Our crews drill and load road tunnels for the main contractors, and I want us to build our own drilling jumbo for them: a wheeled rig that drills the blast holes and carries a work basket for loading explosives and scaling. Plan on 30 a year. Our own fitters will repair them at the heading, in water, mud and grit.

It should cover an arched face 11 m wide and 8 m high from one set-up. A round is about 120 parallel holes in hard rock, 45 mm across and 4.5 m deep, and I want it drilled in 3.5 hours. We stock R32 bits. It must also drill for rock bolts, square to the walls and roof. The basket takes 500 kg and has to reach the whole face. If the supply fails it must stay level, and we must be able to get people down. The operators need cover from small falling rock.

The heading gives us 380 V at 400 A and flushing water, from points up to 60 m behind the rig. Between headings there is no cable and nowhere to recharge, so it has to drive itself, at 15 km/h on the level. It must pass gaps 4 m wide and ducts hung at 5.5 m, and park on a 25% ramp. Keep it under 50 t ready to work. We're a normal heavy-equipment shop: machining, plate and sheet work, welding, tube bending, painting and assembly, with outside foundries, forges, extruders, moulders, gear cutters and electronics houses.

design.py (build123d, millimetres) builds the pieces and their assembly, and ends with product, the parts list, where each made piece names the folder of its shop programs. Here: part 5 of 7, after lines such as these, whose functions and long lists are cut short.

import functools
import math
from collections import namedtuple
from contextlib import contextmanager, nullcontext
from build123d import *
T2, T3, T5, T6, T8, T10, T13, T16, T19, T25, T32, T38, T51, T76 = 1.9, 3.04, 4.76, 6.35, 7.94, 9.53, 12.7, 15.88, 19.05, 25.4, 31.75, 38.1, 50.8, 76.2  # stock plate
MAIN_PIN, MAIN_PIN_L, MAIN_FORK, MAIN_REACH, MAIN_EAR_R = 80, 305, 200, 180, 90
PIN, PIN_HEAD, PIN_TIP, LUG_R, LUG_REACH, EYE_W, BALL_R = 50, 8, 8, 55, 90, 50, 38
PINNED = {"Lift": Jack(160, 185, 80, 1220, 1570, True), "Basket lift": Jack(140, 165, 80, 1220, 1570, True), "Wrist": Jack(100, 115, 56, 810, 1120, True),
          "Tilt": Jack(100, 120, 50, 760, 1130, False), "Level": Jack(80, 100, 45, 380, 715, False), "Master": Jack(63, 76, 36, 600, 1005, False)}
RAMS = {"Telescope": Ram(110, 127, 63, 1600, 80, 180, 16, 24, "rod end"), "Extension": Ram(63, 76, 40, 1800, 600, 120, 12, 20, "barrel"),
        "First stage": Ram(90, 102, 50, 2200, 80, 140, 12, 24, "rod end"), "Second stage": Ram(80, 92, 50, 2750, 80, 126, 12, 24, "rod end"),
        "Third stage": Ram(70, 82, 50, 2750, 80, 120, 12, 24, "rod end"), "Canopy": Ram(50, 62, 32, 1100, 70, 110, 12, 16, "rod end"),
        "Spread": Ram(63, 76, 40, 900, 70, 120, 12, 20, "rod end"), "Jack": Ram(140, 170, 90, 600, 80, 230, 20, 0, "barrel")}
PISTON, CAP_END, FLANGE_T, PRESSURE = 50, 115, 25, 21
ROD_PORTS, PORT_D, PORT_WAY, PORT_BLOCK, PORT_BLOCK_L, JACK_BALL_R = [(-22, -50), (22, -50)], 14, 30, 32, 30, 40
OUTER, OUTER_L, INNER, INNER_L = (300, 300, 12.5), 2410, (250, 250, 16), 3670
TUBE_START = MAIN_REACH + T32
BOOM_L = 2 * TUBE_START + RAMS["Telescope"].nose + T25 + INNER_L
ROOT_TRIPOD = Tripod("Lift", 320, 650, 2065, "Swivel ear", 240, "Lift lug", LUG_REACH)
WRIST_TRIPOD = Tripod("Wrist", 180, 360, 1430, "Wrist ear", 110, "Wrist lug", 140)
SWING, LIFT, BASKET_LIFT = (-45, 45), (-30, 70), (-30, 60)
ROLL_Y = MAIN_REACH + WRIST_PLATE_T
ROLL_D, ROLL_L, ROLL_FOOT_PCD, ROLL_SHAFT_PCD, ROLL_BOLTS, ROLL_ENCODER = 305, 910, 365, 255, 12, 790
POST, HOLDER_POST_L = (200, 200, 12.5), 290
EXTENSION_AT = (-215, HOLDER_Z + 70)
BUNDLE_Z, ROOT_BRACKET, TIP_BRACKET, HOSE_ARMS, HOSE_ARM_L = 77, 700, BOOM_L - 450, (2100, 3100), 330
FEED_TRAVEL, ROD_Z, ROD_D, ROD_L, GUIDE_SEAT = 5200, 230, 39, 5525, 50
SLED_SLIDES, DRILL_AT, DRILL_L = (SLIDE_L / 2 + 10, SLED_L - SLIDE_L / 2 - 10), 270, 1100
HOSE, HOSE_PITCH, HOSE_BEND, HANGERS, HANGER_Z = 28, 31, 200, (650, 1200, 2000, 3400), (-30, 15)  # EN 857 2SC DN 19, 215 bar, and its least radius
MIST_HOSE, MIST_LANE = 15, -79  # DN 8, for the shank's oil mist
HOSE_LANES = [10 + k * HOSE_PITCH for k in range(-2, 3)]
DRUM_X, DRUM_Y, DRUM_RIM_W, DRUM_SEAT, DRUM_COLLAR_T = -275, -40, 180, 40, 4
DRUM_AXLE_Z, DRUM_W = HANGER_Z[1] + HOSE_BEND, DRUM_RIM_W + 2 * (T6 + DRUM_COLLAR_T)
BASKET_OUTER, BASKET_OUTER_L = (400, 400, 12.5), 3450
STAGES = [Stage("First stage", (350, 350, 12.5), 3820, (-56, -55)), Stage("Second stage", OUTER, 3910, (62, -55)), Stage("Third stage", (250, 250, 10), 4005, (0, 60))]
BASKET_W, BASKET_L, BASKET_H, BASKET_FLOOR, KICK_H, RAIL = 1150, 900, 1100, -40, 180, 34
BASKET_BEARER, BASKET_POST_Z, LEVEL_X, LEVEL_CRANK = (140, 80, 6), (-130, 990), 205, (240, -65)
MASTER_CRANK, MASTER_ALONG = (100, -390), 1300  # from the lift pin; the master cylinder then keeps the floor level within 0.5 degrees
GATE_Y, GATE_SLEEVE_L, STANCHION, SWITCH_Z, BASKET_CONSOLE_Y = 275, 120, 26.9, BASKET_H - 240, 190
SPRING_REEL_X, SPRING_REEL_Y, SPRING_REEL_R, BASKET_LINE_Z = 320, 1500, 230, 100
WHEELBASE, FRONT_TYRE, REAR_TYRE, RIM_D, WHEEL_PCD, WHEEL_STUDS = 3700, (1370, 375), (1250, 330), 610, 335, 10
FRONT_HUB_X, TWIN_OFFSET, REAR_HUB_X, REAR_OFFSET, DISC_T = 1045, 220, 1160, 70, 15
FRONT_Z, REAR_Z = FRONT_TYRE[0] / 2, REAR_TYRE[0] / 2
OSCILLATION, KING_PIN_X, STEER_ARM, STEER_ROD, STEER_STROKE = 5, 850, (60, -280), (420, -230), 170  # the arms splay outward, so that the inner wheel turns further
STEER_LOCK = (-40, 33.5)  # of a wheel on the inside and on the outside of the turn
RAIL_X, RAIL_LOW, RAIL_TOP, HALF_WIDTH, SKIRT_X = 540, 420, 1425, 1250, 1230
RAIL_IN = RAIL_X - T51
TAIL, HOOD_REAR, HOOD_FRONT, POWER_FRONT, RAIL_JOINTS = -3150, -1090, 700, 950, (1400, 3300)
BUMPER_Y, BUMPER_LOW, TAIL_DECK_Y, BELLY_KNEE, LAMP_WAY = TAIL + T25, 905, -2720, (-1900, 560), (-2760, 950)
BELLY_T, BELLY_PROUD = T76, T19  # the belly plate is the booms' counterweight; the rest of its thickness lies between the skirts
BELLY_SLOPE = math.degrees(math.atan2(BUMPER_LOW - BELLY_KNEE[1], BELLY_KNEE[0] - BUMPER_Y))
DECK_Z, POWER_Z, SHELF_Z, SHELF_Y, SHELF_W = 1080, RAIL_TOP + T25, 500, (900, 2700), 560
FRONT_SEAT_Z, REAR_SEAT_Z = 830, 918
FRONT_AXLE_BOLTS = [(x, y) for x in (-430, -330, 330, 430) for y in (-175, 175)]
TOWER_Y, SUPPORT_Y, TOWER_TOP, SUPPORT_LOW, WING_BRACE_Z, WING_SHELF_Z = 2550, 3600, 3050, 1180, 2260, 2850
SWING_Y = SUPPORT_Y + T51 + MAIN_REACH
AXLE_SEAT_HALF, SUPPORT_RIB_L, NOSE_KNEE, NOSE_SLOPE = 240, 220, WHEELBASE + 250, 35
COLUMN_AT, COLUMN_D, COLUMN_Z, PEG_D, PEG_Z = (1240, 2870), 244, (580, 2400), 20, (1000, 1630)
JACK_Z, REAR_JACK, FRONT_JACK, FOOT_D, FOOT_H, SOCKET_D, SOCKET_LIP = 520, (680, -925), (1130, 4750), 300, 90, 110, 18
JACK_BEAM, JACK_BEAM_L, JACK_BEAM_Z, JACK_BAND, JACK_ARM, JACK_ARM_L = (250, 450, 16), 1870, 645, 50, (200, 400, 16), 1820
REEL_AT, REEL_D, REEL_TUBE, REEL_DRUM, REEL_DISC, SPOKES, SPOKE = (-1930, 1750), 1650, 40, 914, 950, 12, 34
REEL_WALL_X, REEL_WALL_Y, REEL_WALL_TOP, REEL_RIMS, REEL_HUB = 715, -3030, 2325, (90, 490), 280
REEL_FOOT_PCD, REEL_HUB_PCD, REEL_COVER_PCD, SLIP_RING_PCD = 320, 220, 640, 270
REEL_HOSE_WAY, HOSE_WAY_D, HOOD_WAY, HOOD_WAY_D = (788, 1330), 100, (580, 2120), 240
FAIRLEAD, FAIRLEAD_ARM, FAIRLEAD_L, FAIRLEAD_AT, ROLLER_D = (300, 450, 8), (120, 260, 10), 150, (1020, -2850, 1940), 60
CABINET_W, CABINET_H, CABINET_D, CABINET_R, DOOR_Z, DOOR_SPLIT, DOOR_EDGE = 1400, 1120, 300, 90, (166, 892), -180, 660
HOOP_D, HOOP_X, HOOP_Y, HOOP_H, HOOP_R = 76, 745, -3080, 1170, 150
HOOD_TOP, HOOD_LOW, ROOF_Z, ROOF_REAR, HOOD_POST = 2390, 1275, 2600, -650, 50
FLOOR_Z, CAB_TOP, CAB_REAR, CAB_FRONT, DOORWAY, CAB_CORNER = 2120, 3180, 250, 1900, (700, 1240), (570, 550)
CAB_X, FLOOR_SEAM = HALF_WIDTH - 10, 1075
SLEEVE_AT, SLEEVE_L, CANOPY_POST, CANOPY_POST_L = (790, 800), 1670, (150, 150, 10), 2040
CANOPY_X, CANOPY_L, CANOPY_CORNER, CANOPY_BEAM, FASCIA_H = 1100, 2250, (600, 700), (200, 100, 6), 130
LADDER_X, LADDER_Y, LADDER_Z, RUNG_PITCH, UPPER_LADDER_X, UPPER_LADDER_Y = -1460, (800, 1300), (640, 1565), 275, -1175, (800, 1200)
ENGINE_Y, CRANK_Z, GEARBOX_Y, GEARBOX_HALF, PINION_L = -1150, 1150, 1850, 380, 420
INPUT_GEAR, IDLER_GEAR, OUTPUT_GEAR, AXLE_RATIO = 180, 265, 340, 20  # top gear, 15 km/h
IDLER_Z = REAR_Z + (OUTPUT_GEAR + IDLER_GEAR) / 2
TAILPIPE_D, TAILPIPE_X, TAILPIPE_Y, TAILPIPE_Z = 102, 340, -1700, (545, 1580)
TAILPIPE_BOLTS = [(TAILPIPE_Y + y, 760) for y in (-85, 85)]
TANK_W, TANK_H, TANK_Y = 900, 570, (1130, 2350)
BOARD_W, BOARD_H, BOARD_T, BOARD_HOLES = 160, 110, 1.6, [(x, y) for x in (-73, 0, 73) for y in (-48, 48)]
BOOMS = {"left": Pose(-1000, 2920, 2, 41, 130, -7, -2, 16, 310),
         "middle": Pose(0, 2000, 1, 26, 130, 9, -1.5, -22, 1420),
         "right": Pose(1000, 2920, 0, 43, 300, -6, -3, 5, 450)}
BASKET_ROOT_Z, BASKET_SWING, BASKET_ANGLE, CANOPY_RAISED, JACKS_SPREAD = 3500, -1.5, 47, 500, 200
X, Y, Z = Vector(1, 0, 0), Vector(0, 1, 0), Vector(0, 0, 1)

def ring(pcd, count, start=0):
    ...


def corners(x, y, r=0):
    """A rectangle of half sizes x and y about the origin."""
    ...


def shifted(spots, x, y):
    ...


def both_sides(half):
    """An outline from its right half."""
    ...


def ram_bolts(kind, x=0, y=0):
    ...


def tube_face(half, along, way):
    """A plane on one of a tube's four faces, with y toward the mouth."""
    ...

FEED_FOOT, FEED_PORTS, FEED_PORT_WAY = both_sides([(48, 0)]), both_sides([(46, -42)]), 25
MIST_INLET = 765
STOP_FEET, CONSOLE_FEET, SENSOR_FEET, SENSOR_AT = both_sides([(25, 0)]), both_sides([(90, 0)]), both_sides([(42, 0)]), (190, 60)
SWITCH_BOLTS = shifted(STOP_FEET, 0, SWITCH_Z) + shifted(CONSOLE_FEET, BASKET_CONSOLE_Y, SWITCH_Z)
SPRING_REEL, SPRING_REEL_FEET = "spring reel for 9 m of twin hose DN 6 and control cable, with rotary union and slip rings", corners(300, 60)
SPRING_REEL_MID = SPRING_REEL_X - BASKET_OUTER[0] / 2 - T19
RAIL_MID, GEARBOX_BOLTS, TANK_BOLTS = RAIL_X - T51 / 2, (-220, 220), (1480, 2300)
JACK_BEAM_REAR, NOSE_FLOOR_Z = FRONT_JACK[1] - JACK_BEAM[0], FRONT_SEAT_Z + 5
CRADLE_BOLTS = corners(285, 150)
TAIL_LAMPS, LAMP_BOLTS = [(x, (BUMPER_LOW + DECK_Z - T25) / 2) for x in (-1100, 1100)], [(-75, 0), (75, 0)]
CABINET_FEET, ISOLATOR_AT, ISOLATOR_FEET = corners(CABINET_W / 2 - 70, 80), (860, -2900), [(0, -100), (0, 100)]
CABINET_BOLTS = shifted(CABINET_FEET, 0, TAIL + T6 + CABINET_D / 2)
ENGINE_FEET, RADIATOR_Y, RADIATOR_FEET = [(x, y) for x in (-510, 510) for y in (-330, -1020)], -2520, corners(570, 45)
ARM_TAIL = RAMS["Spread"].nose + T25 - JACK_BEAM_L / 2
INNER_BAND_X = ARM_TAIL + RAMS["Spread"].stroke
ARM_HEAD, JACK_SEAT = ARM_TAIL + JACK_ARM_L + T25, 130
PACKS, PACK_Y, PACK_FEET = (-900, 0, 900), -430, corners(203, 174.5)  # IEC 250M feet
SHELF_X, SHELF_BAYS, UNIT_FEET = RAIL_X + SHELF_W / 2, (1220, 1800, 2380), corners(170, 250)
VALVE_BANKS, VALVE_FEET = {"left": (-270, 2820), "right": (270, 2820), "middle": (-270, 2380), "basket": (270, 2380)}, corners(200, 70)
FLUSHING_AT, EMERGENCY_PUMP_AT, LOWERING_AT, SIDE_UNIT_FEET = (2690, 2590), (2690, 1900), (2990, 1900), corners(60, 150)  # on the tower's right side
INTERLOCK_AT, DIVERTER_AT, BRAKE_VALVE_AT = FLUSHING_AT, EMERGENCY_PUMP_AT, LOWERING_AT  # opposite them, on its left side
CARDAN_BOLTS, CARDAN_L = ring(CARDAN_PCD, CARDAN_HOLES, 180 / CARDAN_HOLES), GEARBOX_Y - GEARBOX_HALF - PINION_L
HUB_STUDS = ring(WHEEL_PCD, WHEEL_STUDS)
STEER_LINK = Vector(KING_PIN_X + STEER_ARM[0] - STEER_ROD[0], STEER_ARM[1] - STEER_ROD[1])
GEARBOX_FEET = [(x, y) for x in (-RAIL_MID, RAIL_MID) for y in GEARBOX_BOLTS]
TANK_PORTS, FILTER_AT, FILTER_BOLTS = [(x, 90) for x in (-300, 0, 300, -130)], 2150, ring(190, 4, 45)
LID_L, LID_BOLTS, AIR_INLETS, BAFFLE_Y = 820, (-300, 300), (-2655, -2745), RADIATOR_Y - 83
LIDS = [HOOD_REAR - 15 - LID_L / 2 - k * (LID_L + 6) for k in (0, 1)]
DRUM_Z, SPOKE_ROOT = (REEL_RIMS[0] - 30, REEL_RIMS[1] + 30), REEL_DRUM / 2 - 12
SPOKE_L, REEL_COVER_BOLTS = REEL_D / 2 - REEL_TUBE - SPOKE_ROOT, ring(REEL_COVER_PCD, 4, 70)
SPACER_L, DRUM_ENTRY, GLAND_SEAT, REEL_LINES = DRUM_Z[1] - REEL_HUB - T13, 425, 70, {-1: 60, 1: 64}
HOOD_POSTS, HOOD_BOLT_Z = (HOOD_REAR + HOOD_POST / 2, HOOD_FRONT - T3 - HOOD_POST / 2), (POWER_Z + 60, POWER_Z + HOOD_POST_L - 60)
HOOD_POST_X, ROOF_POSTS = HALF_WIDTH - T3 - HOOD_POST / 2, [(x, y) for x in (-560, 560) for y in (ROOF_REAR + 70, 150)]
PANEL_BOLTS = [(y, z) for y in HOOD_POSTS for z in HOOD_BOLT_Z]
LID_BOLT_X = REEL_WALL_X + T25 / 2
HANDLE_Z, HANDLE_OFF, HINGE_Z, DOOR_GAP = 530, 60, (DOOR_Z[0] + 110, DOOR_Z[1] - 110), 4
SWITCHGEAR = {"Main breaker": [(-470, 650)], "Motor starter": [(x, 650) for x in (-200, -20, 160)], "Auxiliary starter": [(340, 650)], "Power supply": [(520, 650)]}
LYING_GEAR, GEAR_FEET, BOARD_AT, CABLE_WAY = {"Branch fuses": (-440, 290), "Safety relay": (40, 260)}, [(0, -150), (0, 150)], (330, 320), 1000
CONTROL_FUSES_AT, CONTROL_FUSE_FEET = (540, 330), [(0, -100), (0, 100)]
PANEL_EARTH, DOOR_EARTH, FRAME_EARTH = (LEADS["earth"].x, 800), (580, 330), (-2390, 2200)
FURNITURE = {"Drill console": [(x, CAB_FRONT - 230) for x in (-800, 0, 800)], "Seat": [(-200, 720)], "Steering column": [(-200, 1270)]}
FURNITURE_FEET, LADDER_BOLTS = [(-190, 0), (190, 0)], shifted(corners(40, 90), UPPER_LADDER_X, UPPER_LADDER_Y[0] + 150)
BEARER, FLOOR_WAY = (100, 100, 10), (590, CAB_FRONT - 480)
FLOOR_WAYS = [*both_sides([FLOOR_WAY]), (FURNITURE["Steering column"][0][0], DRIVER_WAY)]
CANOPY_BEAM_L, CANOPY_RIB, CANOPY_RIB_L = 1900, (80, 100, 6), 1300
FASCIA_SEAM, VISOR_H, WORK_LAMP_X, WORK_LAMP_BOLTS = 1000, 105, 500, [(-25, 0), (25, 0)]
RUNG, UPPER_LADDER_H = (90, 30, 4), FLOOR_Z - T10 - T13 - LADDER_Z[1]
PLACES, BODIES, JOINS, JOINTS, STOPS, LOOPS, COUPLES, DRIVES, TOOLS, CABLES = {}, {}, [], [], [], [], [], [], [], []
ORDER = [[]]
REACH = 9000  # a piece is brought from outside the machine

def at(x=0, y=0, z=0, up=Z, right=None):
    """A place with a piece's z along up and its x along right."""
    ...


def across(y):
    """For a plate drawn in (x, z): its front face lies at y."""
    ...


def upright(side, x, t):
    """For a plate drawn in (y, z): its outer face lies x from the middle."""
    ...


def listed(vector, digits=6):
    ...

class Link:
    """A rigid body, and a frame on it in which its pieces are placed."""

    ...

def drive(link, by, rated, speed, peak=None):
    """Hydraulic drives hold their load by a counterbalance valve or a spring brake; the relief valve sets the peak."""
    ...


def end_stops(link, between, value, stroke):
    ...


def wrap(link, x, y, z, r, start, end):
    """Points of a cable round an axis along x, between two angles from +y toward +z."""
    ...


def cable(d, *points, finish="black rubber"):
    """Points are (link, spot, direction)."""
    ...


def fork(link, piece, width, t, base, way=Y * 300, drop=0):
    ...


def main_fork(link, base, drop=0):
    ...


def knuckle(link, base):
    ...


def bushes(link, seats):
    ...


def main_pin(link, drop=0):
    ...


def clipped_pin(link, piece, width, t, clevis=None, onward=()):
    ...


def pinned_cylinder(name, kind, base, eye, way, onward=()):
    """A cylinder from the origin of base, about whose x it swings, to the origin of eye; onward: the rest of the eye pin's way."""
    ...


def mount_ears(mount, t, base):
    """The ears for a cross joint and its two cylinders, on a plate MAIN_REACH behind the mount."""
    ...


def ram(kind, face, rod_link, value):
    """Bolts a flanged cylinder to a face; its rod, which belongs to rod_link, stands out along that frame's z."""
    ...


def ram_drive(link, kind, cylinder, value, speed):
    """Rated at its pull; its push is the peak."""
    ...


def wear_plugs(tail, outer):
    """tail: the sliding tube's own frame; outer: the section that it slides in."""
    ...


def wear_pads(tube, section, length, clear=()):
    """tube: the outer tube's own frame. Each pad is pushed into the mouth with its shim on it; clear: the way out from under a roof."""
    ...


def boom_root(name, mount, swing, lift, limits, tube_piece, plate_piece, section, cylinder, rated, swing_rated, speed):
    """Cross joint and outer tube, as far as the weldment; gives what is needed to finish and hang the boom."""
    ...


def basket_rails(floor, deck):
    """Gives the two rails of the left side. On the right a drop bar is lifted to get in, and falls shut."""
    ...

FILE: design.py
def build_basket(mount):
    boom, weld, hang, master_crank = boom_root("basket", mount, BASKET_SWING, BASKET_ANGLE, BASKET_LIFT, "Basket boom tube", "Basket root plate", BASKET_OUTER, "Basket lift", 310000, 60000, 3)
    links = [boom * Pos(0, TUBE_START, 0)]
    for k, stage in enumerate(STAGES, 1):
        links.append(links[-1].slide(f"basket telescope {k}", (0, RAMS[stage.kind].nose + T25, 0), Y, 0, (0, RAMS[stage.kind].stroke)))
    tip = links[-1] * Pos(0, STAGES[-1].length + T25 + MAIN_REACH, 0)
    pivot, crank = tip * at(up=-X, right=Z), tip * at(LEVEL_X, *LEVEL_CRANK, -X, Z)

    def slide_in(k, outer_end):
        """Builds a stage with all that it carries, and slides it into the tube before it."""
        stage, outer, link = STAGES[k], links[k], links[k + 1]
        with boom.aside(link.body, Y):
            slider = link.put(stage.kind + " tube", at(up=Y))
            link.put(stage.kind + " bulkhead", across(0), -Y, weld=slider)
            if stage is STAGES[-1]:
                base = tip.put("Basket tip plate", across(-MAIN_REACH), Y, weld=slider)
                main_fork(pivot, base)
                fork(crank, "Level lever", EYE_W, T25, base)
            else:
                link.put(stage.kind + " collar", across(stage.length + T32), Y, weld=slider)
                slide_in(k + 1, T25)
            wear_plugs(link * at(up=Y), STAGES[k - 1].section if k else BASKET_OUTER)
            cylinder, rod_end = ram(stage.kind, link * Pos(stage.spot[0], 0, stage.spot[1]) * across(-T25) * Rot(0, 0, 180 * (stage is STAGES[-1])), outer, 0)
        rod_end.bolts(24, 70, [(0, 0)], outer_end)
        ram_drive(link, stage.kind, cylinder, 0, 70)

    with boom.aside("basket boom", Y * 400):
        tube, eyes = weld()
        mouth = links[0].put("Basket collar", across(BASKET_OUTER_L + T32), Y, weld=tube)
        links[0].put("Basket doubler", Pos(0, 0, BASKET_OUTER[1] / 2), weld=[tube, mouth])
        master_eye = boom * at(0, MASTER_ALONG, -BASKET_OUTER[1] / 2 - WRIST_TRIPOD.lug_reach, X, -Y)
        fork(master_eye, WRIST_TRIPOD.lug, EYE_W, T25, tube)
        stand = boom * at(BASKET_OUTER[0] / 2 + T19, SPRING_REEL_Y, 0, X)
        for x, _ in SPRING_REEL_FEET[:2]:
            stand.put("Spring reel pad", Pos(x, 0, -T19), weld=tube)
        slide_in(0, T32)
        for link, (section, length) in zip(links, [(BASKET_OUTER, BASKET_OUTER_L), *[(stage.section, stage.length) for stage in STAGES[:-1]]]):
            wear_pads(link * at(up=Y), section, length)
        stand.put("Spring reel stand")
        stand.hinge("basket hose reel", (0, 0, SPRING_REEL_MID), Z).put("Spring reel drum", way=None)
        stand.bolts(12, 30, SPRING_REEL_FEET, 12)
    barrels = hang(eyes)
    master, master_barrel = pinned_cylinder("basket master cylinder", "Master", master_crank, master_eye, [-Z * 130, Y * 400, -Z * 600], [Y * 500, Z * 2000])
    clipped_pin(master_crank.on(master_barrel) * at(up=X), "Eye pin", EYE_W, T25, master[0], [-Y * 400, Z * 2000])

    basket = tip.hinge("basket levelling", (0, 0, 0), X, -BASKET_ANGLE, (-BASKET_LIFT[1], -BASKET_LIFT[0]))
    post_y, top = MAIN_REACH + POST[0] / 2, BASKET_POST_Z[1]
    anchor = basket * at(LEVEL_X, post_y - 65, top - LUG_REACH, X, -Y)
    floor = basket * Pos(0, post_y + POST[0] / 2 + BASKET_L / 2 + 30, BASKET_FLOOR)
    screen = floor * upright(-1, BASKET_W / 2 + RAIL / 2 + T3, T3)
    with basket.aside("basket", Y * 400):
        post = basket.put("Basket post", Pos(0, post_y, BASKET_POST_Z[0]))
        ears = knuckle(basket * at(up=X, right=Z), post)
        fork(anchor, "Cylinder lug", EYE_W, T25, basket.put("Basket post cap", Pos(0, post_y, top), weld=post))
        bearer = basket.put("Basket bearer", at(0, post_y + POST[0] / 2, BASKET_FLOOR - T6 - BASKET_BEARER[1] / 2, Y), Y, weld=post)
        deck = floor.put("Basket floor", Pos(0, 0, -T6), Y, weld=[bearer, post])
        rails = basket_rails(floor, deck)
        for k in (0, 1):
            (floor * Rot(0, 0, 180 * k)).put("Kick plate", way=X, weld=deck)
        screen.put("Basket screen", way=-Z, weld=rails)
        bushes(basket * at(up=X, right=Z), ears)
        for piece, y in (("Stop button", 0), ("Basket console", BASKET_CONSOLE_Y)):
            screen.put(piece, Pos(y, SWITCH_Z, T3), [Z * 100, Y * 400])
        (screen * at(up=-Z)).bolts(6, 12, [(y, -z) for y, z in SWITCH_BOLTS])
        sensor = basket * Pos(0, post_y, top + T25) * Pos(*SENSOR_AT)
        mount_unit(sensor, "Inclinometer", SENSOR_FEET, Z, (6, 16), 6)
    main_pin(pivot)
    from_outside = crank * at(up=-Z)
    from_outside.ears = crank.ears[::-1]
    cylinder, level_barrel = pinned_cylinder("basket level cylinder", "Level", anchor * at(up=-X, right=Z), from_outside, [-Z * 260, X * 900])
    clipped_pin(anchor, "Eye pin", EYE_W, T25)
    drive(basket, cylinder, 15000, 8, 17000)  # pushing, as the load asks; the oil that the master cylinder displaces turns it back by the lift's angle, and a valve section trims it
    DRIVES[-1]["with"] = boom.body
    TOOLS.append({"on": deck, "at": listed(floor.point(), 1), "payload_kg": 500})
    return boom, tip, basket, screen, sensor, barrels, master_barrel, level_barrel


def flat(side, z, t):
    """For a level plate drawn for the right side: its underside lies at z."""
    return Pos(0, 0, z) if side > 0 else Pos(0, 0, z + t) * Rot(0, 180, 0)


def weld_frame(frame):
    rails, towers, skirts = {}, {}, {}
    crosses = [frame.put("Cross member", across(y), None if k else Z) for k, y in enumerate((HOOD_REAR + 60, POWER_FRONT - 50, TOWER_Y, RAIL_JOINTS[1] - 200))]
    for side in (1, -1):
        place, out = upright(side, RAIL_X, T51), X * side
        middle = frame.put("Middle rail", place, out, weld=crosses[:2])
        front = frame.put("Front rail", place, out, weld=[middle, *crosses[2:]])
        rails[side] = [frame.put("Rear rail", place, out, weld=middle), middle, front, frame.put("Nose rail", place, out, weld=front)]
        towers[side] = frame.put("Tower side", place, weld=rails[side][2:])
    rear, middle, front, nose = zip(*rails.values())
    frame.put("Rear axle seat", Pos(0, 0, REAR_SEAT_Z), -Z, weld=middle)
    axle_seat = frame.put("Front axle seat", Pos(0, WHEELBASE, FRONT_SEAT_Z), -Z, weld=nose)
    bulkheads = [frame.put("Nose bulkhead", across(y), weld=[*nose, axle_seat]) for y in (SUPPORT_Y + T38, NOSE_KNEE - 20)]
    nose_deck = frame.put("Nose deck", at(-RAIL_IN, 0, 0, X), weld=[*nose, *bulkheads])
    with frame.aside("jack beams", Y):
        beams = [jack_box(frame, side).put("Jack beam", at(-JACK_BEAM_L / 2, JACK_BEAM[0] / 2, JACK_BEAM_Z, X), Y) for side in SIDES]
        JOINS.append([*beams, "weld"])
        for side in SIDES:
            box = jack_box(frame, side)
            for x, rail in ((INNER_BAND_X, [nose_deck]), (RAIL_MID - T38 / 2, rails[side][3:])):
                box.put("Jack band", at(x, 0, JACK_BEAM_Z, X), X, weld=beams + rail)
            box.put("Jack beam end", at(JACK_BEAM_L / 2, 0, JACK_BEAM_Z, X), X, weld=beams)
    JOINS.append([nose_deck, beams[0], "weld"])
    frame.put("Nose floor", Pos(0, WHEELBASE + AXLE_SEAT_HALF, NOSE_FLOOR_Z) * Rot(-NOSE_SLOPE, 0, 0), -Z, weld=[*nose, axle_seat, beams[0]])
    support = frame.put("Support plate", across(SUPPORT_Y + T51), Y, weld=[*towers.values(), *nose, nose_deck])
    ribs = [frame.put("Support rib", upright(side, ROOT_TRIPOD.spread + T25 / 2, T25), weld=[support, nose_deck]) for side in (1, -1)]
    back = frame.put("Tower back", across(TOWER_Y), weld=[*towers.values(), *front])
    top = frame.put("Tower top", Pos(0, 0, TOWER_TOP), weld=[*towers.values(), back, support, *ribs])
    tail = frame.put("Tail deck", Pos(0, 0, DECK_Z - T25), weld=rear)
    bumper = frame.put("Bumper", across(BUMPER_Y), -Y, weld=[*rear, tail])
    for x, z in TAIL_LAMPS:
        for off in (-22, 22):
            frame.put("Lamp guard", Pos(x + off, TAIL - 6, z), -Y, weld=bumper)
    decks = [frame.put(piece, Pos(0, 0, RAIL_TOP), weld=middle) for piece in ("Rear power deck", "Front power deck")]
    frame.put("Guard hoop", Pos(0, 0, DECK_Z) * across(HOOP_Y), weld=tail)
    for x, y in ROOF_POSTS:
        frame.put("Roof post", Pos(x, y, POWER_Z), weld=decks[y > 0])
    carriers, sleeves, arms, bay, hose_ways, wings = [], [], [], [], [], {0: support}
    for side in (1, -1):
        out, (x, y) = X * side, COLUMN_AT
        frame.put("Tower gusset", upright(side, 130, T25), weld=[top, support])
        outrigger = frame.put("Outrigger", across(HOOD_REAR + T38) * flat(side, 0, T38), out, weld=[rails[side][1], decks[0]])
        hose_ways += [(at(side * REEL_HOSE_WAY[0], HOOD_REAR + T38, REEL_HOSE_WAY[1], Y), Y * 100, outrigger), (at(side * RAIL_IN, *LAMP_WAY, -out), [-out * 200, Y * 300, Z * 500], rails[side][0])]
        frame.put("Rear jack seat", Pos(side * REAR_JACK[0], REAR_JACK[1]) * flat(side, JACK_Z, T32), -Z, weld=[rails[side][1], outrigger])
        skirts[side] = frame.put("Rear skirt", upright(side, SKIRT_X, T19), out, weld=[tail, bumper])
        frame.put("Front skirt", upright(side, SKIRT_X, T19), out, weld=[skirts[side], outrigger])
        deck = frame.put("Engine deck", flat(side, DECK_Z - T25, T25), weld=[rails[side][0], tail])
        wall = frame.put("Reel wall", upright(side, REEL_WALL_X + T25, T25), weld=[deck, tail])
        bay += [deck, wall]
        if side < 0:
            frame.put("Earth stud", at(-REEL_WALL_X, *FRAME_EARTH, X), X * 50, weld=wall)
        arm = frame.put("Fairlead arm", at(side * (REEL_WALL_X + T25), *FAIRLEAD_AT[1:], out), out, weld=wall)
        fairlead(frame, side).put("Fairlead frame", weld=arm)
        frame.put("Side shelf", flat(side, SHELF_Z - T19, T19), out, weld=rails[side][1:3])
        wings[side] = frame.put("Wing plate", across(SUPPORT_Y + T51) * flat(side, 0, T51), out, weld=support)
        brace = frame.put("Wing brace", flat(side, WING_BRACE_Z, T25), out, weld=[towers[side], wings[side]])
        for rib_x in (750, 1180):
            frame.put("Wing rib", upright(side, rib_x, T25), weld=[brace, wings[side]])
        column = frame.put("Column", Pos(side * x, y, COLUMN_Z[0]), weld=frame.put("Column foot", flat(side, COLUMN_Z[0] - T25, T25), out, weld=rails[side][2]))
        frame.put("Column band", Pos(side * x, y, 1670), weld=column)
        for z in PEG_Z:
            frame.put("Column peg", at(side * (x - COLUMN_D / 2), y, z, -out), -Y * 200, weld=column)
        stay = frame.put("Column stay", Pos(side * x, y, COLUMN_Z[1] + T13), weld=frame.put("Column cap", Pos(side * x, y, COLUMN_Z[1]), weld=column))
        frame.put("Column bracket", upright(side, x + T19 / 2, T19), out, weld=[column, wings[side]])
        frame.put("Wing shelf", flat(side, WING_SHELF_Z, T25), weld=[towers[side], wings[side], stay])
        for k, along in enumerate(HOOD_POSTS):
            post = frame.put("Hood post", at(side * HOOD_POST_X, along, POWER_Z, Z, out), weld=decks[k])
        sleeves += [post, frame.put("Canopy sleeve", Pos(side * SLEEVE_AT[0], SLEEVE_AT[1], POWER_Z), weld=decks[1])]
        level = FLOOR_Z - T10 - BEARER[1] / 2
        carriers.append(frame.put("Floor bearer", at(side * (RAIL_X - 70), TOWER_Y - T25, level, -Y), weld=back))
        arms += [frame.put("Floor arm", at(side * (RAIL_X - 20), along, level, out), weld=carriers[-1]) for along in (FLOOR_SEAM + 55, CAB_FRONT - 60)]
    baffle = frame * Pos(0, 0, DECK_Z) * across(BAFFLE_Y)
    sheet = baffle.put("Air baffle", way=Y, weld=bay)
    frame.put("Belly plate", Pos(0, BUMPER_Y, BUMPER_LOW) * Rot(-BELLY_SLOPE, 0, 0) * Pos(0, 0, -BELLY_PROUD), -Z, weld=[*rear, *skirts.values()])
    floors = [frame.put("Rear floor", Pos(0, 0, FLOOR_Z - T10), weld=carriers + sleeves)]
    floors.append(frame.put("Front floor", Pos(0, 0, FLOOR_Z - T10), weld=carriers + arms + floors))
    for side, sleeve in zip((1, -1), sleeves[1::2]):
        frame.put("Sleeve collar", Pos(side * SLEEVE_AT[0], SLEEVE_AT[1], POWER_Z + SLEEVE_L), weld=sleeve)
    walls = []
    for piece, floor, y in zip(("Rear wall", "Front wall"), floors, (DOORWAY[0] - 60, DOORWAY[1] + 60)):
        walls.append(frame.put(piece, Pos(0, 0, FLOOR_Z), weld=floor))
        walls.append(frame.put(piece, flat(-1, FLOOR_Z, CAB_TOP - FLOOR_Z), weld=[floor, walls[-1]]))
        frame.put("Grab rail", at(T5 - CAB_X, y, (FLOOR_Z + CAB_TOP) / 2, Y, Z), weld=walls[-1])
    frame.put("Doorway panel", upright(1, CAB_X + T5, T5), X, weld=walls[::2])
    corner, facet = Vector(-CAB_CORNER[0], CAB_REAR, CAB_TOP - 120), Vector(CAB_CORNER[0] - CAB_X, CAB_CORNER[1] - CAB_REAR).normalized()
    for wall, spot, out in ((walls[0], (410, CAB_REAR, CAB_TOP - 225), -Y), (walls[1], corner + facet * 440, Z.cross(facet))):
        frame.put("Wall stud", at(*spot, out, Z), out * 100, weld=wall)
    mounts = {name: frame * Pos(pose.x, SWING_Y, pose.z) for name, pose in BOOMS.items()} | {"basket": frame * Pos(0, SWING_Y, BASKET_ROOT_Z)}
    for mount in mounts.values():
        mount_ears(mount, ROOT_TRIPOD, wings[round(mount.point().X / BOOMS["right"].x)])
    for place, way, wall in hose_ways + [(Pos(x, y, FLOOR_Z), Z, floors[1]) for x, y in FLOOR_WAYS]:
        frame.put("Small grommet", place, way, glue=wall)
    baffle.put("Cable grommet", Pos(0, 0, T5), [Z * 20, Y * 600], glue=sheet)
    return mounts, bumper


def fairlead(frame, side):
    x, y, z = FAIRLEAD_AT
    return frame * Pos(side * x, 0, z) * across(y + FAIRLEAD_L / 2)


def jack_box(frame, side):
    """On the ground under the two jack beams, with x toward one side; that side's beam lies toward +y."""
    return frame * Pos(0, FRONT_JACK[1]) * Rot(0, 0, 90 - 90 * side)


SIDES = {-1: "left", 1: "right"}


def fit_outrigger(frame, side):
    beam = jack_box(frame, side) * Pos(0, JACK_BEAM[0] / 2)
    arm = beam.slide(SIDES[side] + " outrigger", (0, 0, JACK_BEAM_Z), X, JACKS_SPREAD, (0, RAMS["Spread"].stroke)) * Pos(0, 0, -JACK_BEAM_Z)
    tail = arm * at(ARM_TAIL, 0, JACK_BEAM_Z, X)
    with beam.aside(arm.body, X):
        tube = tail.put("Jack arm")
        for way in (X, Y, -X, -Y):
            tail.put("Arm strip", tube_face(JACK_ARM[bool(way.Y)] / 2, 0, way).location, way, weld=tube)
        tail.put("Arm bulkhead", Pos(0, 0, -T25), -Z, weld=tube)
        head = tail.put("Arm head", Pos(0, 0, JACK_ARM_L), weld=tube)
        shelf = arm.put("Front jack seat", Pos(FRONT_JACK[0], 0, JACK_Z), X, weld=head)
        for y in (JACK_SEAT - 8, 8 + T19 - JACK_SEAT):
            arm.put("Arm gusset", across(y), X, weld=[head, shelf])
        cylinder, rod_end = ram("Spread", tail * at(0, 0, -T25, -Z, -X), frame, JACKS_SPREAD)
    rod_end.bolts(20, 70, [(0, 0)], T38)
    ram_drive(arm, "Spread", cylinder, JACKS_SPREAD, 150)
    return arm, rod_end


def fit_jack(name, face):
    c, sole = RAMS["Jack"], FOOT_H - SOCKET_LIP
    value = JACK_Z - c.nose - sole - T25
    leg = face.slide(name + " jack", (0, 0, 0), Z, value, (0, c.stroke)) * Pos(0, 0, c.nose)
    leg.joint(name + " foot", "ball", (0, 0, 0), Z, 0, None, slack=True)
    foot = Link(name + " foot", leg.frame)
    with face.aside(leg.body, Z * 800):
        boss = foot.put("Foot boss", Pos(0, 0, -SOCKET_LIP))
        foot.put("Jack foot", Pos(0, 0, sole), weld=boss)
        cylinder = face.put("Jack barrel", way=-Z), leg.put("Jack rod", way=None)
        foot.put("Jack socket", way=None, press=boss)
    for a, b in ram_bolts("Jack"):
        face.bolts(20, 50, [(a, b)], FLANGE_T, spread=Y * b)
    end_stops(leg, cylinder, value, c.stroke)
    drive(leg, cylinder, 300000, 50, 320000)


def fit_jacks(frame):
    """Spread to 4060, the front jacks carry all four booms at full reach to one side, with the basket loaded."""
    outriggers = {side: fit_outrigger(frame, side) for side in SIDES}
    for side, word in SIDES.items():
        fit_jack("front " + word, outriggers[side][0] * at(FRONT_JACK[0], 0, JACK_Z, -Z))
        fit_jack("rear " + word, frame * at(side * REAR_JACK[0], REAR_JACK[1], JACK_Z, -Z))
    return outriggers


def cardan_bolts(flange):
    """Each comes up from under the machine, beside the shaft."""
    for spot in CARDAN_BOLTS:
        moves = X * math.copysign(70, flange.point(*spot).X), -Z * 1500
        flange.bolts(12, 30, [spot], 12, [flange.local(flange.point() + move) for move in moves])


def cardan(link, piece, y, length, z, way):
    link.put(piece, at(0, y, z, Y), way)
    for start, inward in ((y, Y), (y + length, -Y)):
        cardan_bolts(link * at(0, start, z, inward))


def wheel(link, end, place):
    link.put(end + " rim", place)
    link.put(end + " tyre", place * Pos(0, 0, TWIN_OFFSET if end == "Front" else REAR_OFFSET), None)


def wheel_nuts(link, z):
    for k, (x, y) in enumerate(HUB_STUDS):
        link.put("Wheel nut", Pos(x, y, z), None if k else Z * 40)


def geared(follower, driver, ratio, *between):
    COUPLES.append({"follows": follower.body, "drive": driver.body, "ratio": ratio, "between": list(between), "unit": True})


def fit_tailpipe(frame, engine):
    with frame.aside("tailpipe", -Z):
        tube = frame.put("Tailpipe", Pos(TAILPIPE_X, TAILPIPE_Y, TAILPIPE_Z[0]))
        stay = frame.put("Tailpipe stay", Pos(0, T6 / 2, TAILPIPE_BOLTS[0][1]) * across(TAILPIPE_Y), X, weld=tube)
        frame.put("Tailpipe foot", upright(1, RAIL_IN, T6), X, weld=stay)
        frame.put("Tailpipe clamp", Pos(TAILPIPE_X, TAILPIPE_Y, TAILPIPE_Z[1]), clamp=[tube, engine])
    (frame * at(RAIL_IN, 0, 0, -X)).bolts(12, 30, [(y, -z) for y, z in TAILPIPE_BOLTS], T6, Y * 400)


def fit_drive_line(frame):
    line = frame.on(frame.hinge("drive line", (0, GEARBOX_Y, REAR_Z), Y))
    crank = frame.on(frame.hinge("engine shaft", (0, ENGINE_Y - 100, CRANK_Z), Y))
    frame.put("Gearbox", Pos(0, GEARBOX_Y, 0), -Z)
    idler = frame.on(frame.hinge("layshaft", (0, GEARBOX_Y - 120, IDLER_Z), Y))
    gears = [line.put("Gearbox output", at(0, GEARBOX_Y, REAR_Z, Y), None), idler.put("Gearbox layshaft", at(0, GEARBOX_Y, IDLER_Z, -Y), None),
             crank.put("Gearbox input", at(0, GEARBOX_Y, CRANK_Z, -Y), None)]
    geared(idler, line, -OUTPUT_GEAR / IDLER_GEAR, gears[1], gears[0])
    geared(crank, idler, -IDLER_GEAR / INPUT_GEAR, gears[2], gears[1])
    (frame * at(0, GEARBOX_Y, RAIL_LOW, -Z)).bolts(20, 50, GEARBOX_FEET, 25)
    reach = GEARBOX_Y - GEARBOX_HALF
    crank.put("Engine cardan", at(0, ENGINE_Y, CRANK_Z, Y), [-Y * 20, Z * 20, -Y * REACH])
    cardan_bolts(crank * at(0, reach, CRANK_Z, -Y))
    engine = frame * Pos(0, ENGINE_Y, CRANK_Z)
    diesel = engine.put("Engine", way=[-Y * 45, Z * 2000]), engine.on(crank).put("Engine output", at(up=Y), None)
    engine.bolts(20, 50, ENGINE_FEET, DECK_Z - CRANK_Z + 25)
    cardan_bolts(engine.on(crank) * at(up=Y))
    fit_tailpipe(frame, diesel[0])
    mount_unit(frame * Pos(0, RADIATOR_Y, DECK_Z), "Radiator", RADIATOR_FEET)

    centre = frame * Pos(0, WHEELBASE, FRONT_Z)
    centre.put("Front axle", way=-Z)
    pinion = centre.on(line).put("Front pinion", at(0, 0, REAR_Z - FRONT_Z, -Y), None)
    fronts = [centre.on(centre.hinge(f"front {word} wheel", (side * 800, 0, 0), X)) * at(up=X * side) for side, word in SIDES.items()]
    hubs = [link.put("Front hub", way=None) for link in fronts]
    (frame * at(0, WHEELBASE, FRONT_SEAT_Z, -Z)).bolts(24, 70, FRONT_AXLE_BOLTS, 40)
    geared(line, fronts[0], AXLE_RATIO, pinion, hubs[0])
    geared(fronts[1], line, 1 / AXLE_RATIO, hubs[1], pinion)  # a differential lies between the two wheels, and the gearbox has two lower gears
    drive(fronts[0], diesel, 30000, 350)  # all wheels together, in top gear

    cradle = frame.put("Axle cradle", Pos(0, 0, REAR_Z), -Z)
    beam = frame.hinge("axle oscillation", (0, 0, REAR_Z), Y, 0, (-OSCILLATION, OSCILLATION), holds_by="load")
    housing = beam.put("Rear axle", way=None)
    beam.on(line).put("Rear pinion", at(up=Y), None)
    rack = beam.slide("steering rod", (0, STEER_ROD[1], 0), X, 0, None)
    piston = rack.put("Steering rod", way=None)
    rears = []
    for side, word in SIDES.items():
        stub = beam.hinge("steering" if side < 0 else "right knuckle", (side * KING_PIN_X, 0, 0), Z, 0, STEER_LOCK if side < 0 else None)
        stub.put("Steering knuckle", flat(side, 0, 0), None)
        link = rack.hinge(word + " steering link", (side * STEER_ROD[0], 0, 35), Z)
        link.put("Steering link", at(0, 0, -35, Z, Vector(side * STEER_LINK.X, STEER_LINK.Y)), None)
        LOOPS.append({"between": [link.body, stub.body], "at": listed(stub.point(side * STEER_ARM[0], STEER_ARM[1], 35)), "axis": [0, 0, 1]})
        rears.append(stub.on(stub.hinge(f"rear {word} wheel", (side * 280, 0, 0), X)) * at(up=X * side))
        rears[-1].put("Rear hub", way=None)
        if side < 0:
            drive(stub, (housing, piston), 12000, 15)
    (frame * at(0, 0, REAR_SEAT_Z, -Z)).bolts(24, 70, CRADLE_BOLTS, 40)
    STOPS.extend({"joint": beam.body, "at": end, "between": [housing, cradle]} for end in (-OSCILLATION, OSCILLATION))
    for y in (PINION_L, GEARBOX_Y + GEARBOX_HALF):
        cardan(line, "Axle cardan", y, CARDAN_L, REAR_Z, -Z)
    for link in fronts:
        for way in (-Z, Z):
            wheel(link, "Front", at(0, 0, FRONT_HUB_X + DISC_T, way))
        wheel_nuts(link, FRONT_HUB_X + 2 * DISC_T)
    for link in rears:
        wheel(link, "Rear", at(0, 0, REAR_HUB_X - KING_PIN_X + DISC_T, -Z))
        wheel_nuts(link, REAR_HUB_X - KING_PIN_X + DISC_T)


def mount_unit(link, piece, feet, way=Z, bolt=(12, 30), foot=12, spread=Z * 10):
    link.put(piece, way=way)
    link.bolts(*bolt, feet, foot, spread)

def fit_services(frame):
    for x in PACKS:
        mount_unit(frame * Pos(x, PACK_Y, POWER_Z), "Power pack", PACK_FEET, X * math.copysign(1, x) if x else [-Y * 1300, Z * 3000], (20, 50), 30)
    base = frame * Pos(0, 0, RAIL_TOP + T10)
    with frame.aside("oil tank", X):
        bottom = base.put("Tank base", Pos(0, 0, -T10))
        shell = base.put("Tank shell", across(TANK_Y[1]), weld=bottom)
        for y, out in zip(TANK_Y, (-1, 1)):  # suction at the rear, leak oil at the front
            end = base.put("Tank end", across(y + T6 * (out > 0)), weld=[bottom, shell])
            for x, z in TANK_PORTS:
                base.put("Large boss" if out < 0 and (x, z) in TANK_PORTS[:3] else "Small boss", at(x, y + out * T6, z, Y * out), Y * out, weld=end)
    base.bolts(12, 30, [(x, y) for x in (-RAIL_MID, RAIL_MID) for y in TANK_BOLTS], spread=Z * 100)
    mount_unit(base * Pos(0, FILTER_AT, TANK_H), "Oil filter", FILTER_BOLTS, Z, (6, 16), 10)
    for x, z in VALVE_BANKS.values():
        mount_unit(frame * Pos(x, 0, z) * across(TOWER_Y - T25), "Valve bank", VALVE_FEET, X * math.copysign(1, x))
    for side, units in ((1, {"Lowering valve": LOWERING_AT, "Flushing valve": FLUSHING_AT, "Emergency pump": EMERGENCY_PUMP_AT}),
                        (-1, {"Brake valve": BRAKE_VALVE_AT, "Interlock valve": INTERLOCK_AT, "Diverter valve": DIVERTER_AT})):
        for piece, (y, z) in units.items():
            past_column = [-X * (y + 10 - TOWER_Y), Z * 1500]
            mount_unit(frame * at(side * RAIL_X, y, z, X * side), piece, SIDE_UNIT_FEET, [Z * 20, *past_column], spread=[Z * 200, *past_column])
    for side, units in ((-1, ("Fuel tank", "Battery", "Battery")), (1, ("Compressor", "Oil cooler", "Water pump"))):
        for piece, y in zip(units, SHELF_BAYS):
            mount_unit(frame * Pos(side * SHELF_X, y, SHELF_Z), piece, UNIT_FEET, X * side, spread=Z * 300)
    frame.put("Battery fuse", Pos(-SHELF_X, SHELF_BAYS[1] - 200, SHELF_Z + 235), Z * 50, clamp="Battery-1")


def fit_cabinet(frame):
    face = frame * Pos(0, 0, DECK_Z) * across(TAIL + T6)
    panel = face * Pos(0, 0, -CABINET_D)
    with frame.aside("cabinet", -Y):
        back = panel.put("Cabinet back", Pos(0, 0, -T6))
        panel.put("Earth stud", Pos(*PANEL_EARTH), weld=back)
        shells = [panel.put("Cabinet shell", weld=back)]
        shells.append(panel.put("Cabinet shell", flat(-1, 0, CABINET_D), weld=[back, *shells]))
        with face.aside("cabinet front", Z):
            front = face.put("Cabinet face", weld=shells)
            rebate = face.put("Door frame", Pos(0, 0, -T3), -Z, weld=front)
    for x, y in CABINET_BOLTS:
        frame.bolts(12, 20, [(x, y)], DECK_Z + T3, spread=Vector(-x / 6, 0, 300))
    for piece, spots in SWITCHGEAR.items():
        for x, z in spots:
            mount_unit(panel * Pos(x, z), piece, GEAR_FEET, [Z * 40, X * 200, Z * 600] if abs(x - DOOR_SPLIT) < 120 else Z, (6, 16), 10, -X * 40)
    for piece, spot in LYING_GEAR.items():
        mount_unit(panel * Pos(*spot) * Rot(0, 0, 90), piece, GEAR_FEET, Z, (6, 16), 10)
    mount_unit(panel * Pos(*CONTROL_FUSES_AT), "Control fuses", CONTROL_FUSE_FEET, Z, (6, 16), 10)
    board = panel * Pos(*BOARD_AT)
    for k, spot in enumerate(BOARD_HOLES):
        board.put("Board spacer", Pos(*spot), None if k else Z)
    board.put("Controller board", Pos(0, 0, 15))
    for k, spot in enumerate(BOARD_HOLES):
        board.put("Board screw", Pos(*spot, 15 + BOARD_T), None if k else Z)
    doors, gasket = {}, face.put("Door gasket", glue=rebate)  # it is stuck on after the hinges are welded, with the doors open
    for side, word in SIDES.items():
        pin = (side * (DOOR_EDGE - DOOR_GAP / 2), HINGE_Z[0], T6 + 7)
        leaf = doors[side] = face.on(face.hinge(word + " door", pin, Y * side, 0, (0, 180), after={word + " latch": 90}, holds_by="hand"))
        latch = leaf.hinge(word + " latch", (DOOR_SPLIT + side * HANDLE_OFF, HANDLE_Z, T6), Z) * Rot(0, 0, 90 + 90 * side)
        with face.aside(leaf.body, Z):
            sheet = leaf.put(word.capitalize() + " door", Pos(0, 0, T6 - T3))
            leaf.put("Earth stud", at(side * DOOR_EARTH[0], DOOR_EARTH[1], T6 - T3, -Z), -Z, weld=sheet)
        for z in HINGE_Z:
            place = at(pin[0], z, pin[2], Y * side, X * side)
            leaves = face.put("Hinge leaf", place, weld=front), leaf.put("Hinge flap", place, None, weld=sheet)
        STOPS.extend([{"joint": leaf.body, "at": 0, "between": [sheet, gasket]}, {"joint": leaf.body, "at": 180, "between": list(leaves)}])
        latch.put("Door handle")
        latch.put("Latch cam", way=[-Z * 60, Y * (side * (HANDLE_Z - CABLE_WAY)), -Z * CABINET_D, Y * (-side * 600)])
    panel.put("Cable grommet", Pos(0, 0, -T6 - 12), [-Z * 20, Y * 600], glue=back)
    mount_unit(frame * Pos(*ISOLATOR_AT, DECK_Z), "Isolator handle", ISOLATOR_FEET, X)
    return panel, doors


def fit_covers(frame, bumper):
    back = frame.put("Hood back", at(HALF_WIDTH - 5, 0, 0, -X, -Y))
    for x, z in both_sides([HOOD_WAY]):
        frame.put("Large grommet", at(x, HOOD_REAR - T3, z, -Y), -Y * 100, glue=back)
    (frame * across(HOOD_REAR)).bolts(8, 16, [(x, z) for x in (-HOOD_POST_X, HOOD_POST_X) for z in HOOD_BOLT_Z], T3)
    for side in SIDES:
        out = frame * at(side * HALF_WIDTH, 0, 0, X * side, Y * side)
        frame.put("Hood front", across(HOOD_FRONT) * flat(side, 0, T3), X * side)
        (frame * at(side * HOOD_POST_X, HOOD_FRONT, 0, Y, -X)).bolts(8, 16, [(0, z) for z in HOOD_BOLT_Z])
        sheet = frame.put("Side panel", upright(side, HALF_WIDTH, T3), X * side)
        out.bolts(8, 16, [(side * y, z) for y, z in PANEL_BOLTS])
        out.put("Reflector", Pos(side * 520, 2300), glue=sheet)
        out.put("Reflector", Pos(side * 1470, 2260, CAB_X - HALF_WIDTH), glue=f"Front wall-{1 + (side < 0)}")
        (frame * across(TAIL)).put("Reflector", Pos(side * 540, 995), glue=bumper)
    for x, z in TAIL_LAMPS:
        frame.put("Tail lamp", at(x, BUMPER_Y, z, Y), [Y * 600, Z * 2000])
        (frame * across(TAIL)).bolts(12, 45, shifted(LAMP_BOLTS, x, z))
    with frame.aside("hood roof", [Z * 50, -Y * 3000]):
        roof = frame.put("Hood roof", Pos(0, 0, ROOF_Z - T5))
        for side in SIDES:
            frame.put("Roof cheek", upright(side, HALF_WIDTH, T3), X * side, weld=roof)
    frame.bolts(8, 16, ROOF_POSTS, ROOF_Z)
    for piece, y in zip(("Engine lid", "Radiator lid"), LIDS):
        frame.put(piece, Pos(0, 0, REEL_WALL_TOP) * across(y + LID_L / 2))
        frame.bolts(8, 16, shifted(corners(LID_BOLT_X, LID_BOLTS[1]), 0, y), REEL_WALL_TOP + T3)


def fit_reel(frame, side, name, load, housing, core):
    wall = frame * at(side * (REEL_WALL_X + T25), *REEL_AT, X * side, Y * side)
    reel = wall.on(wall.hinge(name, (0, 0, 120), Z))
    drive(reel, (wall.put("Reel drive"), reel.put("Reel shaft", way=None)), 1500, 120)
    wall.bolts(16, 45, ring(REEL_FOOT_PCD, 6), 25)
    inside = wall * at(0, 0, -T25, -Z, -X)
    inside.put(housing, way=[Z * 40, Y * 1500])
    inside.on(reel).put(core, way=None)
    inside.bolts(12, 30, ring(SLIP_RING_PCD, 3, 90), 12, spread=True)

    def hang():
        with wall.aside(name, Z):
            web, drum = reel.put("Reel web", Pos(0, 0, REEL_HUB)), []
            for way in (Y, -Y):
                drum.append(reel.put("Reel drum", at(0, 0, DRUM_Z[0], Z, way.cross(Z)), way, weld=[web, *drum]))
            reel.put("Drum gland", at(0, REEL_DRUM / 2 - T8, DRUM_ENTRY, -Y), -Y * 20, weld=drum[0])
            for x, y in REEL_COVER_BOLTS:
                reel.put("Cover spacer", Pos(x, y, REEL_HUB + T13), weld=web)
            for z, way in zip(REEL_RIMS, (-Z, Z)):
                spokes = [reel.put("Reel spoke", Rot(0, 0, (k + 0.5) * 360 / SPOKES) * at(SPOKE_ROOT, 0, z, X), out, weld=drum[out.Y < 0])
                          for k, out in enumerate(Vector(*spot) for spot in ring(200, SPOKES, 180 / SPOKES))]
                arcs = []
                for k in range(3):
                    arcs.append(reel.put("Reel rim", Pos(0, 0, z) * Rot(0, 0, 120 * k), way, weld=spokes[4 * k:4 * k + 4] + arcs))
        reel.bolts(16, 45, ring(REEL_HUB_PCD, 6), REEL_HUB + T13)
        reel.put(load)
        ORDER[-1][-1] = {"put": ORDER[-1][-1]["put"], "in_place": "wound"}
        reel.put("Reel cover", Pos(0, 0, DRUM_Z[1]))
        reel.bolts(8, 16, REEL_COVER_BOLTS, DRUM_Z[1] + T3)
    eye = fairlead(frame, side)
    for end in (1, -1):
        eye.put("Short roller", at(0, end * 160, 45, X))
    for end in (1, -1):
        eye.put("Long roller", at(end * 85, 0, FAIRLEAD_L - 32, Y))
    for end in (1, -1):
        (eye * at(0, 0, 45, X * end)).bolts(12, 30, [(-160, 0), (160, 0)], FAIRLEAD[0] / 2)
        (eye * at(0, 0, FAIRLEAD_L - 32, Y * end)).bolts(12, 30, [(-85, 0), (85, 0)], FAIRLEAD[1] / 2)
    return reel, hang


def fit_platform(frame):
    floor = frame * Pos(0, 0, FLOOR_Z)
    with frame.aside("ladder", -X):
        landing = frame.put("Ladder landing", Pos(0, 0, LADDER_Z[1] - T10))
        sides = [frame.put("Ladder side", across(y), -Z, weld=landing) for y in (LADDER_Y[0], LADDER_Y[1] + T10)]
        for k in (1, 2, 3):
            frame.put("Ladder rung", at(LADDER_X + 60, LADDER_Y[0], LADDER_Z[1] - k * RUNG_PITCH - RUNG[1] / 2, Y), -X, weld=sides)
        sides = [frame.put("Upper ladder side", Pos(UPPER_LADDER_X, 0, LADDER_Z[1]) * across(y), weld=landing) for y in (UPPER_LADDER_Y[0], UPPER_LADDER_Y[1] + T10)]
        frame.put("Upper rung", at(UPPER_LADDER_X, UPPER_LADDER_Y[0], LADDER_Z[1] + RUNG_PITCH - RUNG[1] / 2, Y), -X, weld=sides)
        floor.put("Ladder head", Pos(0, 0, -T10 - T13), weld=sides)
    floor.bolts(12, 30, LADDER_BOLTS)
    for piece, spots in FURNITURE.items():
        for spot in spots:
            mount_unit(floor * Pos(*spot), piece, FURNITURE_FEET, Z, (8, 20), 10, -Y * 320)

    c, (x, y) = RAMS["Canopy"], SLEEVE_AT
    canopy = frame.slide("canopy lift", (x, y, POWER_Z + c.nose + T25), Z, CANOPY_RAISED, (0, c.stroke)) * Pos(-x, -y, 0)
    roof = canopy * Pos(0, 0, CANOPY_POST_L + CANOPY_BEAM[1])
    with frame.aside("canopy", Z):
        beam = roof.put("Canopy beam", at(-CANOPY_BEAM_L / 2, y, -CANOPY_BEAM[1] / 2, X))
        halves, linings, posts = [], [], []
        for side in SIDES:
            rib = roof.put("Canopy rib", at(side * x, y + CANOPY_BEAM[0] / 2, -CANOPY_RIB[1] / 2, Y), Y, weld=beam)
            halves.append(roof.put("Canopy roof", flat(side, 0, T10), weld=[beam, rib, *halves]))
            fascia = roof.put("Rear fascia", flat(side, -FASCIA_H, FASCIA_H), -Z, weld=halves[-1])
            visor = roof.put("Front fascia", flat(side, -VISOR_H, VISOR_H), -Z, weld=[halves[-1], fascia])
            linings.append((side, [beam, rib, fascia, visor]))
        for side, seams in linings:
            roof.put("Canopy ceiling", flat(side, -CANOPY_BEAM[1] - T3, T3), -Z, weld=seams)
            foot = canopy * Pos(side * x, y, 0)
            posts.append(foot)
            foot.put("Post bulkhead", at(up=-Z), -Z, weld=foot.put("Canopy post", way=-Z, weld=beam))
        for side, foot in zip(SIDES, posts):
            wear_plugs(foot, POST)
            cylinder, _ = ram("Canopy", foot * at(0, 0, -T25, -Z, -X), frame, CANOPY_RAISED)
            for along, high, way in ((0, FASCIA_H, -Y), (CANOPY_L, VISOR_H, Y)):
                lamp = roof * at(side * WORK_LAMP_X, along, -high / 2, way)
                lamp.put("Work lamp")
                (lamp * at(up=-Z)).bolts(8, 16, WORK_LAMP_BOLTS, T5, [Z * 70, Y * -way.Y * 300])
    for side in SIDES:
        (frame * at(side * x, y, RAIL_TOP, -Z)).bolts(16, 45, [(0, 0)])
        wear_pads(frame * Pos(side * x, y, POWER_Z), POST, SLEEVE_L, [Z * 550, X * side * 1500])
    end_stops(canopy, cylinder, CANOPY_RAISED, c.stroke)
    drive(canopy, cylinder, 30000, 50)  # both posts have a cylinder
    return roof


# ---------------------------------------------------------------- hoses and cables
BUNDLE = [(x * HOSE_PITCH, z * HOSE_PITCH) for z in (1, 0, -1) for x in (-1.5, -0.5, 0.5, 1.5)]
BUNDLE += [(0, HOSE_PITCH / 2), (0, -HOSE_PITCH / 2)]  # the mist hose and the roll encoder's lead lie between the others
BANK_Y = TOWER_Y - T25 - 150


def from_bank(frame, name, lane):
    """From a valve bank to a point above its boom's root."""
    (x, z), (a, b) = VALVE_BANKS[name], lane
    start = (frame, (x + a, BANK_Y, z - b), -Y)
    if name == "middle":
        return [start, (frame, (x / 2 + a, BANK_Y - 190 + b, 2500), Z + X), (frame, (a, TOWER_Y - 60, 2600 + b), Y), (frame, (a, SUPPORT_Y + 60, 2600 + b), Y)]
    if name == "basket":
        return [start, (frame, (a, BANK_Y - 170 + b, 2750), Z), (frame, (a, SUPPORT_Y - 100, 3840 + b), Y + Z * 0.6)]
    root = BOOMS[name].x
    return [start, (frame, (x * 1.5 + a, BANK_Y - 230 + b, 3000), Z + X * (x / 600)), (frame, (root * 0.85 + a, 2800, 3195 + b), Y), (frame, (root + a, SUPPORT_Y, 3195 + b), Y + Z * 0.3)]


def in_lane(lane, *points):
    """One hose of a bundle whose middle runs through the points."""
    return [(link, tuple(Vector(*spot) + X * lane[0] + X.cross(way).normalized() * lane[1]), way) for link, spot, way in points]


def to_valve(barrel, kind):
    return barrel, (0, 250, -PINNED[kind].od / 2 - 35), Z


def to_port(rod_end, k, t):
    """Through a plate t thick to a port in the end of a rod."""
    return [(rod_end, (*ROD_PORTS[k], z), -Z) for z in (t, 0)]


def root_hoses(frame, name, mount, barrels, boom, kind="Lift", spot=(0, 0)):
    """To the two root cylinders, and from below through the root plate to the telescope's rod."""
    rod_end = boom * Pos(spot[0], 0, spot[1]) * across(TUBE_START)
    for k, (side, barrel) in enumerate(zip((-1, 1), barrels)):
        cable(HOSE, *from_bank(frame, name, (side * 80, -18)), (mount, (side * 470, 130, 0), -Z), (barrel, (side * 240, 250, -130), -Z), (barrel, (side * 120, 250, -250), X * -side), to_valve(barrel, kind))
        (x, low), aside = ROD_PORTS[k], 150 if side > 0 and spot[0] else 70  # round the master cylinder
        cable(22, *from_bank(frame, name, (side * 80, 18)), (mount, (side * 240, 20, 150), -Z), (mount, (side * 200, 130, -300), Y * 0.5 - Z), (rod_end, (x + side * aside, low - 300, T32 + 130), X * -side - Z),
              (rod_end, (x + side * (aside - 70), low - 180, T32 + 70), Y), (rod_end, (x, low - 70, T32 + 70), Y), *to_port(rod_end, k, T32))


def telescope_loop(boom, inner):
    """Hangs between the two hose arms, and is longer than they lie apart at full stroke."""
    x, (near, far), bend = -OUTER[0] / 2 - HOSE_ARM_L, HOSE_ARMS, HOSE_BEND + HOSE_PITCH
    down = boom.local(boom.point() - Z)
    ahead, knee = X.cross(down), Vector(x, near + bend, -bend)
    r = bend + 40
    middle = knee + down * 600 + ahead * (r + 40)
    return [(boom, (x, near, 0), Y), (boom, knee, -Z), (boom, middle - ahead * r, down), (boom, middle + down * r, ahead), (boom, middle + ahead * r, -down),
            (inner, (-INNER[0] / 2 - HOSE_ARM_L, far, 0), Y)]


def route_drill_boom(frame, name, mount, boom, inner, wrist, holder, beam, sled, carriage, root_barrels, wrist_barrels, tilt_barrel):
    root_hoses(frame, name, mount, root_barrels, boom)

    def to_inner(k):
        top = OUTER[1] / 2 + BUNDLE_Z
        return [*from_bank(frame, name, BUNDLE[k]), *in_lane(BUNDLE[k], (boom, (0, ROOT_BRACKET, top), Y), (boom, (-260, 1400, top), Y - X * 0.5), *telescope_loop(boom, inner))]

    def to_wrist(k):
        return [*to_inner(k), *in_lane(BUNDLE[k], (inner, (-240, TIP_BRACKET - 320, 180), Y + X + Z * 0.3), (inner, (0, TIP_BRACKET - T10, INNER[1] / 2 + BUNDLE_Z), Y))]

    def to_holder(k):
        x, out = -345 - HOSE_PITCH * (k % 3), HOSE_PITCH * (k // 3)
        return [*to_wrist(k), (inner, (x, BOOM_L - 80 - out, 60), -Z), (wrist, (x, 330, -330 - out), Y), (holder, (x + 65, out - 390, 120), Z), (holder, (x + 65, -750, 390 + out), -Y)]

    def slack(x, y, lower):
        """The loop that takes up the feed's extension, between the holder and a place on the beam."""
        gap = beam.local(holder.point(0, -750, 0)).Y - y
        longest = gap + BOOMS[name].extension
        return beam, beam.local(beam.point(x, y + 0.6 * gap, lower) - Z * (480 + 0.45 * math.sqrt(longest ** 2 - gap ** 2))), -Y

    (tail, second, third, _), (low, high) = HANGERS, HANGER_Z
    drill_hoses = [(HOSE, lane, to_holder(k), (-85, 60 + 45 * k, 30)) for k, lane in enumerate(HOSE_LANES[:-1])]  # percussion and rotation, each out and back
    drill_hoses.append((HOSE, HOSE_LANES[-1], from_flushing_valve(frame, name, 60) + to_holder(4)[1:], (-65, 820, 0)))
    drill_hoses.append((MIST_HOSE, MIST_LANE, from_flushing_valve(frame, name, 100) + to_holder(12)[1:], (-77, MIST_INLET, 0)))
    for d, lane, supply, inlet in drill_hoses:
        x, port = DRUM_X + lane, (sled, Vector(0, DRILL_AT, ROD_Z) + inlet, X)
        cable(d, *supply, slack(x - 230, third, lane), (beam, (x, third, low), -Y), (beam, (x, (second + third) / 2, low - 2 * HOSE_BEND), -Y), (beam, (x, second, low), -Y),
              *wrap(beam, x, tail - T10, high - HOSE_BEND, HOSE_BEND, 270, 90), (beam, (x, HANGERS[-1], high), Y), *wrap(carriage, x, DRUM_Y, DRUM_AXLE_Z, HOSE_BEND + 1, -90, 90),
              (sled, (x, port[1].Y + 380, DRUM_AXLE_Z + HOSE_BEND - 100), -Y), port)
    for k, (x, z) in enumerate(FEED_PORTS[::-1]):
        cable(22, *to_holder(5 + k), slack(-540 - 25 * k, third, -70), (beam, (-110 + 25 * k, second, -170), -Y), *wrap(beam, x, -T19 - 60, z - 130, 130, 270, 90), (beam, (x, 0, z), Y))
    cable(HOSE, *to_holder(7)[:-1], (holder, (EXTENSION_AT[0] - 38, -100, EXTENSION_AT[1]), X))
    cable(HOSE, *to_wrist(10), (inner, (420, BOOM_L - 80, 60), -Z), (wrist, (420, 330, -430), Y), (holder, (700, -600, 0), X + Z), to_valve(tilt_barrel, "Tilt"))
    cable(HOSE, *to_wrist(11), (inner, (390, BOOM_L - 80, 60), -Z), (wrist, (390, 330, -400), Y), (wrist, (0, ROLL_Y + 400, -ROLL_D / 2 - 40), Z))
    cable(8, *to_wrist(13), (inner, (365, BOOM_L - 80, 60), -Z), (wrist, (365, 330, -400), Y), (wrist, (120, ROLL_Y + ROLL_ENCODER - 150, -330), Y - X * 0.5),
          (wrist, (0, ROLL_Y + ROLL_ENCODER, -ROLL_D / 2 - 40), Z))
    for k, barrel in enumerate(wrist_barrels):
        cable(22, *to_inner(8 + k), (inner, (-440, TIP_BRACKET - 300, -330), -Z), (barrel, (130, 400, -330 + 40 * k), -X - Y), to_valve(barrel, "Wrist"))


def from_flushing_valve(frame, name, out):
    k, (y, z) = list(BOOMS).index(name), FLUSHING_AT
    spot, back = (RAIL_X + out, y - 90, z + 60 * (k - 1)), BANK_Y - 330 + 35 * k
    return [(frame, spot, -Y), (frame, (spot[0], back + HOSE_BEND, spot[2]), -Y), *([] if name == "right" else [(frame, (x, back, spot[2] - drop), -X) for x, drop in ((400, 0), (-150, 200 * k))])]
